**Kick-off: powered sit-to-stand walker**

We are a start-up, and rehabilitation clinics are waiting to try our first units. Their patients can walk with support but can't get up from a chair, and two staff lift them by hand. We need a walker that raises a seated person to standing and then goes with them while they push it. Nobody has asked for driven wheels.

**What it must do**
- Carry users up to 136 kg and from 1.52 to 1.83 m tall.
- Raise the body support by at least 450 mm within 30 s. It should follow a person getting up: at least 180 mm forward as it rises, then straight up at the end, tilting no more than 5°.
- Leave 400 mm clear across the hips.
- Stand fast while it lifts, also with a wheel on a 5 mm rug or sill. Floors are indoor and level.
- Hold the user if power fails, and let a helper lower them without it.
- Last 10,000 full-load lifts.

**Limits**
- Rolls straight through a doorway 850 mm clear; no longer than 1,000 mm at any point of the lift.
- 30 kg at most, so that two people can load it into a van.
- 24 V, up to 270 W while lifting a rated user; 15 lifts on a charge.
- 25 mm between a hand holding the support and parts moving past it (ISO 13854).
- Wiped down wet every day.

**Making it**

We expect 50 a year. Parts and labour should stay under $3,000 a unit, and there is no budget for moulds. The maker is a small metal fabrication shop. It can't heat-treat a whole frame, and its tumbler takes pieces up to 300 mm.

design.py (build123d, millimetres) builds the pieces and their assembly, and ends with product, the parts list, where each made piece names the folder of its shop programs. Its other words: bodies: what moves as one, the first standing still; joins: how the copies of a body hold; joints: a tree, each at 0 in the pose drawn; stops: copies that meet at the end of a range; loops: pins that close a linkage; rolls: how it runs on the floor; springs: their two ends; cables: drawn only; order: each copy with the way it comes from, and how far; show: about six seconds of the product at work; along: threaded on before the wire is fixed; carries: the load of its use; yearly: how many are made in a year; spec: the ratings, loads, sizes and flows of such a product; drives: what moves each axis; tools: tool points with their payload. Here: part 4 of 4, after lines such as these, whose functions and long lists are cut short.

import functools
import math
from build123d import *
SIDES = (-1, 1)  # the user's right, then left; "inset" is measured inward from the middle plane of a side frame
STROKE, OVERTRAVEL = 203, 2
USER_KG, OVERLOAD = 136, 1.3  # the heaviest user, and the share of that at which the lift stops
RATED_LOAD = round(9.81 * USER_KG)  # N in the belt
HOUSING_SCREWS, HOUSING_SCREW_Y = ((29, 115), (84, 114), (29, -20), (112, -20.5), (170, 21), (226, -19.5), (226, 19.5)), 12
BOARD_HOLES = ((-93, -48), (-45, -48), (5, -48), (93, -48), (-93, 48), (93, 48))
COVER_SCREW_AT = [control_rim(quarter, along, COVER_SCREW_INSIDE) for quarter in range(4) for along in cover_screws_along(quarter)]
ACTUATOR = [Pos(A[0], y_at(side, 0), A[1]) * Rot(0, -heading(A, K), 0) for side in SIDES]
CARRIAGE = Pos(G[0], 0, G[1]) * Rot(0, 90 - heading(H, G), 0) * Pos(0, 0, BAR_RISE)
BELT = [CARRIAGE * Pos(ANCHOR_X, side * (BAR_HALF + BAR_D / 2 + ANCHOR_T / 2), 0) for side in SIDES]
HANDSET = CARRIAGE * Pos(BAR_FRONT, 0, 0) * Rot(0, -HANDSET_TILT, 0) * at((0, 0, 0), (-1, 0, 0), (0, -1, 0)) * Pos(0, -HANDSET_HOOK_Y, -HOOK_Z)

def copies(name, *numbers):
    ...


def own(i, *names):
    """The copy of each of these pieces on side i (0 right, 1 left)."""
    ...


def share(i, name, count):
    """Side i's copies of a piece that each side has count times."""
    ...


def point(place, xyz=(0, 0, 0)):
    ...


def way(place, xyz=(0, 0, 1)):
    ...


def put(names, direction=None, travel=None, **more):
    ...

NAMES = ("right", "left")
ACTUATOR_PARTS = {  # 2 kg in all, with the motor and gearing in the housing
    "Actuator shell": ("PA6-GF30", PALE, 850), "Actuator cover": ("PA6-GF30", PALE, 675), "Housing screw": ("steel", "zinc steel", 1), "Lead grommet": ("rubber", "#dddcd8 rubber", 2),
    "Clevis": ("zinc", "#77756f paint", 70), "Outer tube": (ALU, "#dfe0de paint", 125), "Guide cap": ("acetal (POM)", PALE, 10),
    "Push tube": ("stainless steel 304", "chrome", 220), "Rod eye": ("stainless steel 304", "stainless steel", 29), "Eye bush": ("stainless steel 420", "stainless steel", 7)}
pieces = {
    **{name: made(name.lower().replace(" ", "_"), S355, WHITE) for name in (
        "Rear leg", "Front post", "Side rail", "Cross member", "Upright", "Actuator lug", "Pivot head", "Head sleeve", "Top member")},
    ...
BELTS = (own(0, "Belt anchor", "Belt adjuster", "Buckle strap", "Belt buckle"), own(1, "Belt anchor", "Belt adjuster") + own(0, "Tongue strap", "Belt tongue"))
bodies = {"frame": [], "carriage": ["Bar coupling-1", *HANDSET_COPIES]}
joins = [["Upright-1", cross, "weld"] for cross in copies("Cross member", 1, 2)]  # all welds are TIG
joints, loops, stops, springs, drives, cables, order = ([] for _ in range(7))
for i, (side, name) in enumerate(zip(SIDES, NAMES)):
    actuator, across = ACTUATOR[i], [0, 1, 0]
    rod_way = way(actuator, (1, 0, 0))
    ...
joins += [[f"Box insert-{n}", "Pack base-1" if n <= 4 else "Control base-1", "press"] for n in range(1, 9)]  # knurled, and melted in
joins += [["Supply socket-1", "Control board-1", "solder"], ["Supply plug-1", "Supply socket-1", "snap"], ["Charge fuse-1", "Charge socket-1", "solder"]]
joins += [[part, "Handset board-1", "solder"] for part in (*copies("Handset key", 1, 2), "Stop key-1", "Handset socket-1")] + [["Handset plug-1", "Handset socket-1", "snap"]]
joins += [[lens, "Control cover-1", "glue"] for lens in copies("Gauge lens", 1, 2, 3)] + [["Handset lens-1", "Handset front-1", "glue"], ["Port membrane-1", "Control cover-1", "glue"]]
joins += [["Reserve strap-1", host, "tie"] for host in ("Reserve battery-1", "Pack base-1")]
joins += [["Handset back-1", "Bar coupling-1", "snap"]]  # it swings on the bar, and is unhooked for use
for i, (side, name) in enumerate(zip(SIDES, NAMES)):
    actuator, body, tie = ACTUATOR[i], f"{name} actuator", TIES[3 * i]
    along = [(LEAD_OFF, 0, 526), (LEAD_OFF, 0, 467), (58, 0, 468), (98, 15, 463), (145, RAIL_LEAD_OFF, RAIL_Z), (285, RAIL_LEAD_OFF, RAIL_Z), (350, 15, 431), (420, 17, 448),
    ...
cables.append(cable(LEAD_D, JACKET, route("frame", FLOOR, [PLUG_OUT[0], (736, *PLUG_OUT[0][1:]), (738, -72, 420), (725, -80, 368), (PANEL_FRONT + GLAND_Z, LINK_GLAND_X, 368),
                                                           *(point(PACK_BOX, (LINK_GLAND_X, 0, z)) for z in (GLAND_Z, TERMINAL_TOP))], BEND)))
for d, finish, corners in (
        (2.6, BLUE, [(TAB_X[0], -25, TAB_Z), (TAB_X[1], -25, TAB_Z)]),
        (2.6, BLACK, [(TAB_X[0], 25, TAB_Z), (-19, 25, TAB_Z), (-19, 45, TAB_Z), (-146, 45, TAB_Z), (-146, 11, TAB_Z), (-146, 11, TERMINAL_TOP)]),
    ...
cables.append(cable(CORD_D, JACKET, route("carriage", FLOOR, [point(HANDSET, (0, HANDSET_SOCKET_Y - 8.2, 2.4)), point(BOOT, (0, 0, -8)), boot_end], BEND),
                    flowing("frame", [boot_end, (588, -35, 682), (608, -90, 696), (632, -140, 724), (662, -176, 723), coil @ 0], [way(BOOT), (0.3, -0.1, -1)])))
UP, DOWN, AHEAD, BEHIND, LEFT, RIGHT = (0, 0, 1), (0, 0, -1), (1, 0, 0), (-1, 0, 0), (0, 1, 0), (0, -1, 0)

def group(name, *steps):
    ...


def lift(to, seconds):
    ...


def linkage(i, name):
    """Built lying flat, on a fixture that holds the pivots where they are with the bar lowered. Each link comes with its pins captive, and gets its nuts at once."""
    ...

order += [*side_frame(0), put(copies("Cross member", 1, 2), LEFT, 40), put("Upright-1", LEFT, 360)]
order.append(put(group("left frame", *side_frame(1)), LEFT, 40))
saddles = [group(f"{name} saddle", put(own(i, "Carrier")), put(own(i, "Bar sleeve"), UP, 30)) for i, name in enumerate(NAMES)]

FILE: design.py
for i, (side, name) in enumerate(zip(SIDES, NAMES)):
    out, inward, bushes = (0, side, 0), (0, -side, 0), share(i, "Frame bush", 4)
    order += [put(bushes[::2], out, 15), put(bushes[1::2], inward, 15), put(own(i, "Lug bush"), out, 15), put(own(i, "Snap button", "Post button"), DOWN, 80)]
    rear = group(f"{name} rear foot", put(own(i, "Rear extension")), put(f"Leg collar-{i + 1}", UP, 25), put(own(i, "Brake housing"), DOWN, 90), put(own(i, "Band pin"), LEFT, 40), put(own(i, "Band screw"), LEFT, 25),
                 put(own(i, "Leg tip"), DOWN, 50), put(own(i, "Brake spring"), DOWN, 90), put(own(i, "Brake plunger"), DOWN, 45),
                 put(own(i, "Plunger bush"), UP, 15), put(own(i, "Plunger screw"), UP, 80), put(own(i, "Plunger cap"), UP, 15),
                 put(own(i, "Axle bush"), out, 20), put(own(i, "Rear hub", "Rear tyre"), out, 35), put(own(i, "Axle washer"), out, 10), put(own(i, "Axle screw"), out, 70), put(own(i, "Axle nut"), inward, 15))
    front = group(f"{name} front foot", put(own(i, "Front extension")), put(f"Leg collar-{i + 3}", UP, 25), put(own(i, "Castor head"), DOWN, 45), put(own(i, "Castor rivet"), out, 45),
                  put(own(i, "Castor stem", "Castor fork", "Castor axle", "Castor hub", "Castor tyre"), DOWN, 45), put(own(i, "Castor nut"), UP, 25))
    order += [put(rear, DOWN, 190), put(front, DOWN, 120)]
    actuator = own(i, *(part for part in ACTUATOR_PARTS if part != "Housing screw")) + share(i, "Housing screw", len(HOUSING_SCREWS))
    order += [put(actuator, path=[[30 * v for v in way(ACTUATOR[i], AHEAD)], [0, side * 120, 0]]), put(own(i, "Foot pin"), out, 35), put(own(i, "Foot pin clip"), BEHIND, 20)]
    order += [put(linkage(i, name), inward, 75), put(share(i, "Frame washer", 2), out, 10), put(share(i, "Frame screw", 2), out, 60), put(own(i, "Rod pin clip"), BEHIND, 20)]

halves = [group(f"{name} bar half", put(own(i, "Bar half")), put(own(i, "Bar button"), (0, -side, 0), 125)) for i, (side, name) in enumerate(zip(SIDES, NAMES))]
bar = group("bar", put("Bar coupling-1"), put(halves[0], RIGHT, 100), put(halves[1], LEFT, 100))
order.append(put(bar, way(CARRIAGE, AHEAD), 280))
for i, side in enumerate(SIDES):
    order += [put(own(i, "Bar pin"), (0, -side, 0), 35), put(own(i, "Bar plug"), way(CARRIAGE, BEHIND), 40), put(BELTS[i], way(CARRIAGE, BEHIND), 200),
              put(own(i, "Anchor bolt"), (0, side, 0), 50), put(own(i, "Anchor nut"), (0, -side, 0), 20)]
pack = group("pack", put("Pack base-1"), put(share(0, "Box insert", 4), BEHIND, 15), put("Terminal block-1", AHEAD, 60), put(copies("Terminal screw", 1, 2), AHEAD, 25),
             put(own(0, "Fuse holder", "Charge socket"), LEFT, 50), put(own(0, "Link gland", "Cord socket"), DOWN, 15),
             put("Gland nut-3", RIGHT, 50), put("Charge socket nut-1", path=[[0, -12, 0], [60, 0, 0]]), put("Charge fuse-1", path=[[0, -25, 0], [60, 0, 0]]), put(copies("Gland nut", 1, 2), UP, 15),
             put("Stop button-1", LEFT, 50), put("Stop button nut-1", RIGHT, 50), put("Lowering key-1", LEFT, 50), put("Stop button nut-2", RIGHT, 50),
             put("Reserve battery-1", AHEAD, 60), put("Reserve strap-1", in_place="tied"), put(copies("Battery", 1, 2), AHEAD, 60), put(copies("Battery strap", 1, 2), in_place="tied"),
             put("Pack cover-1", AHEAD, 30), put(share(0, "Lid screw", 4), BEHIND, 75))
board = group("control board", put("Control board-1"), put(["Supply socket-1", *copies("Drive socket", 1, 2)], AHEAD, 15))
control_lid = group("control cover", put("Control cover-1"), put(copies("Gauge lens", 1, 2, 3), AHEAD, 25), put("Port membrane-1", BEHIND, 25))
control = group("control box", put("Control base-1"), put(share(1, "Box insert", 4), BEHIND, 15), put(board, AHEAD, 25), put(share(0, "Board screw", len(BOARD_HOLES)), AHEAD, 15),
                put("Control gasket-1", AHEAD, 15), put(control_lid, AHEAD, 30), put(share(0, "Cover screw", len(COVER_SCREW_AT)), BEHIND, 25))
face, rear_face = way(HANDSET), way(HANDSET, DOWN)
keys = group("handset board", put("Handset board-1"), put([*copies("Handset key", 1, 2), "Stop key-1", "Handset socket-1"], face, 15), put("Handset plug-1", way(HANDSET, RIGHT), 10))
handset_face = group("handset front", put("Handset front-1"), put("Handset lens-1", face, 15))
handset = group("handset", put("Handset back-1"), put(keys, face, 20), put("Cord boot-1", face, 20), put(handset_face, face, 25), put(share(0, "Handset screw", 4), rear_face, 25))
order += [put(share(0, "Panel nut", 4), AHEAD, 20), put("Panel-1", AHEAD, 30), put(share(0, "Panel washer", 4), AHEAD, 10), put(share(0, "Panel screw", 4), AHEAD, 25),
          put(pack, AHEAD, 30), put(control, AHEAD, 30), put(share(0, "Box screw", 8), BEHIND, 20), put(own(0, "Supply plug", "Supply seal"), AHEAD, 30),
          *(put(own(i, "Drive plug", "Drive seal"), AHEAD, 30) for i in range(2)), put(handset, way(HANDSET, LEFT), 40),
          put(own(0, "Coiled cord", "Cord plug"), path=[[0, 0, -35], [80, 0, 0]]), put(copies("Lead coupler", 1, 2), LEFT, 30),
          put(share(0, "Cable tie", 6) + copies("Rail tie", 1, 2) + copies("Panel tie", 1, 2), in_place="tied")]

product = {
    "name": "Powered sit-to-stand walker",
    "yearly": 50,
    "pieces": pieces,
    "bodies": bodies,
    "joins": joins,
    "joints": joints,
    "loops": loops,
    "stops": stops,
    "springs": springs,
    "drives": drives,
    # The user hangs in the belt, so that each anchor bears half of the rated 136 kg.
    "tools": [{"on": anchor, "at": point(place), "payload_kg": USER_KG / 2} for anchor, place in zip(copies("Belt anchor", 1, 2), BELT)],
    "rolls": {"along": [1, 0, 0], "wheels": [[f"{name} {joint}", f"{piece}-{i + 1}"] for i, name in enumerate(NAMES) for joint, piece in (("castor", "Castor tyre"), ("wheel", "Rear tyre"))]},
    "carries": [{"on": copies("Belt anchor", 1, 2), "newtons": RATED_LOAD}],
    "cables": cables,
    "order": order,
    "show": [lift(STROKE, 2.6), {"move": {"roll": 500}, "seconds": 1.4}, lift(0, 2.2)],
    "spec": {"size": [790, None, 1030], "grams": 20000, "volts": 24, "watts": 270},
}
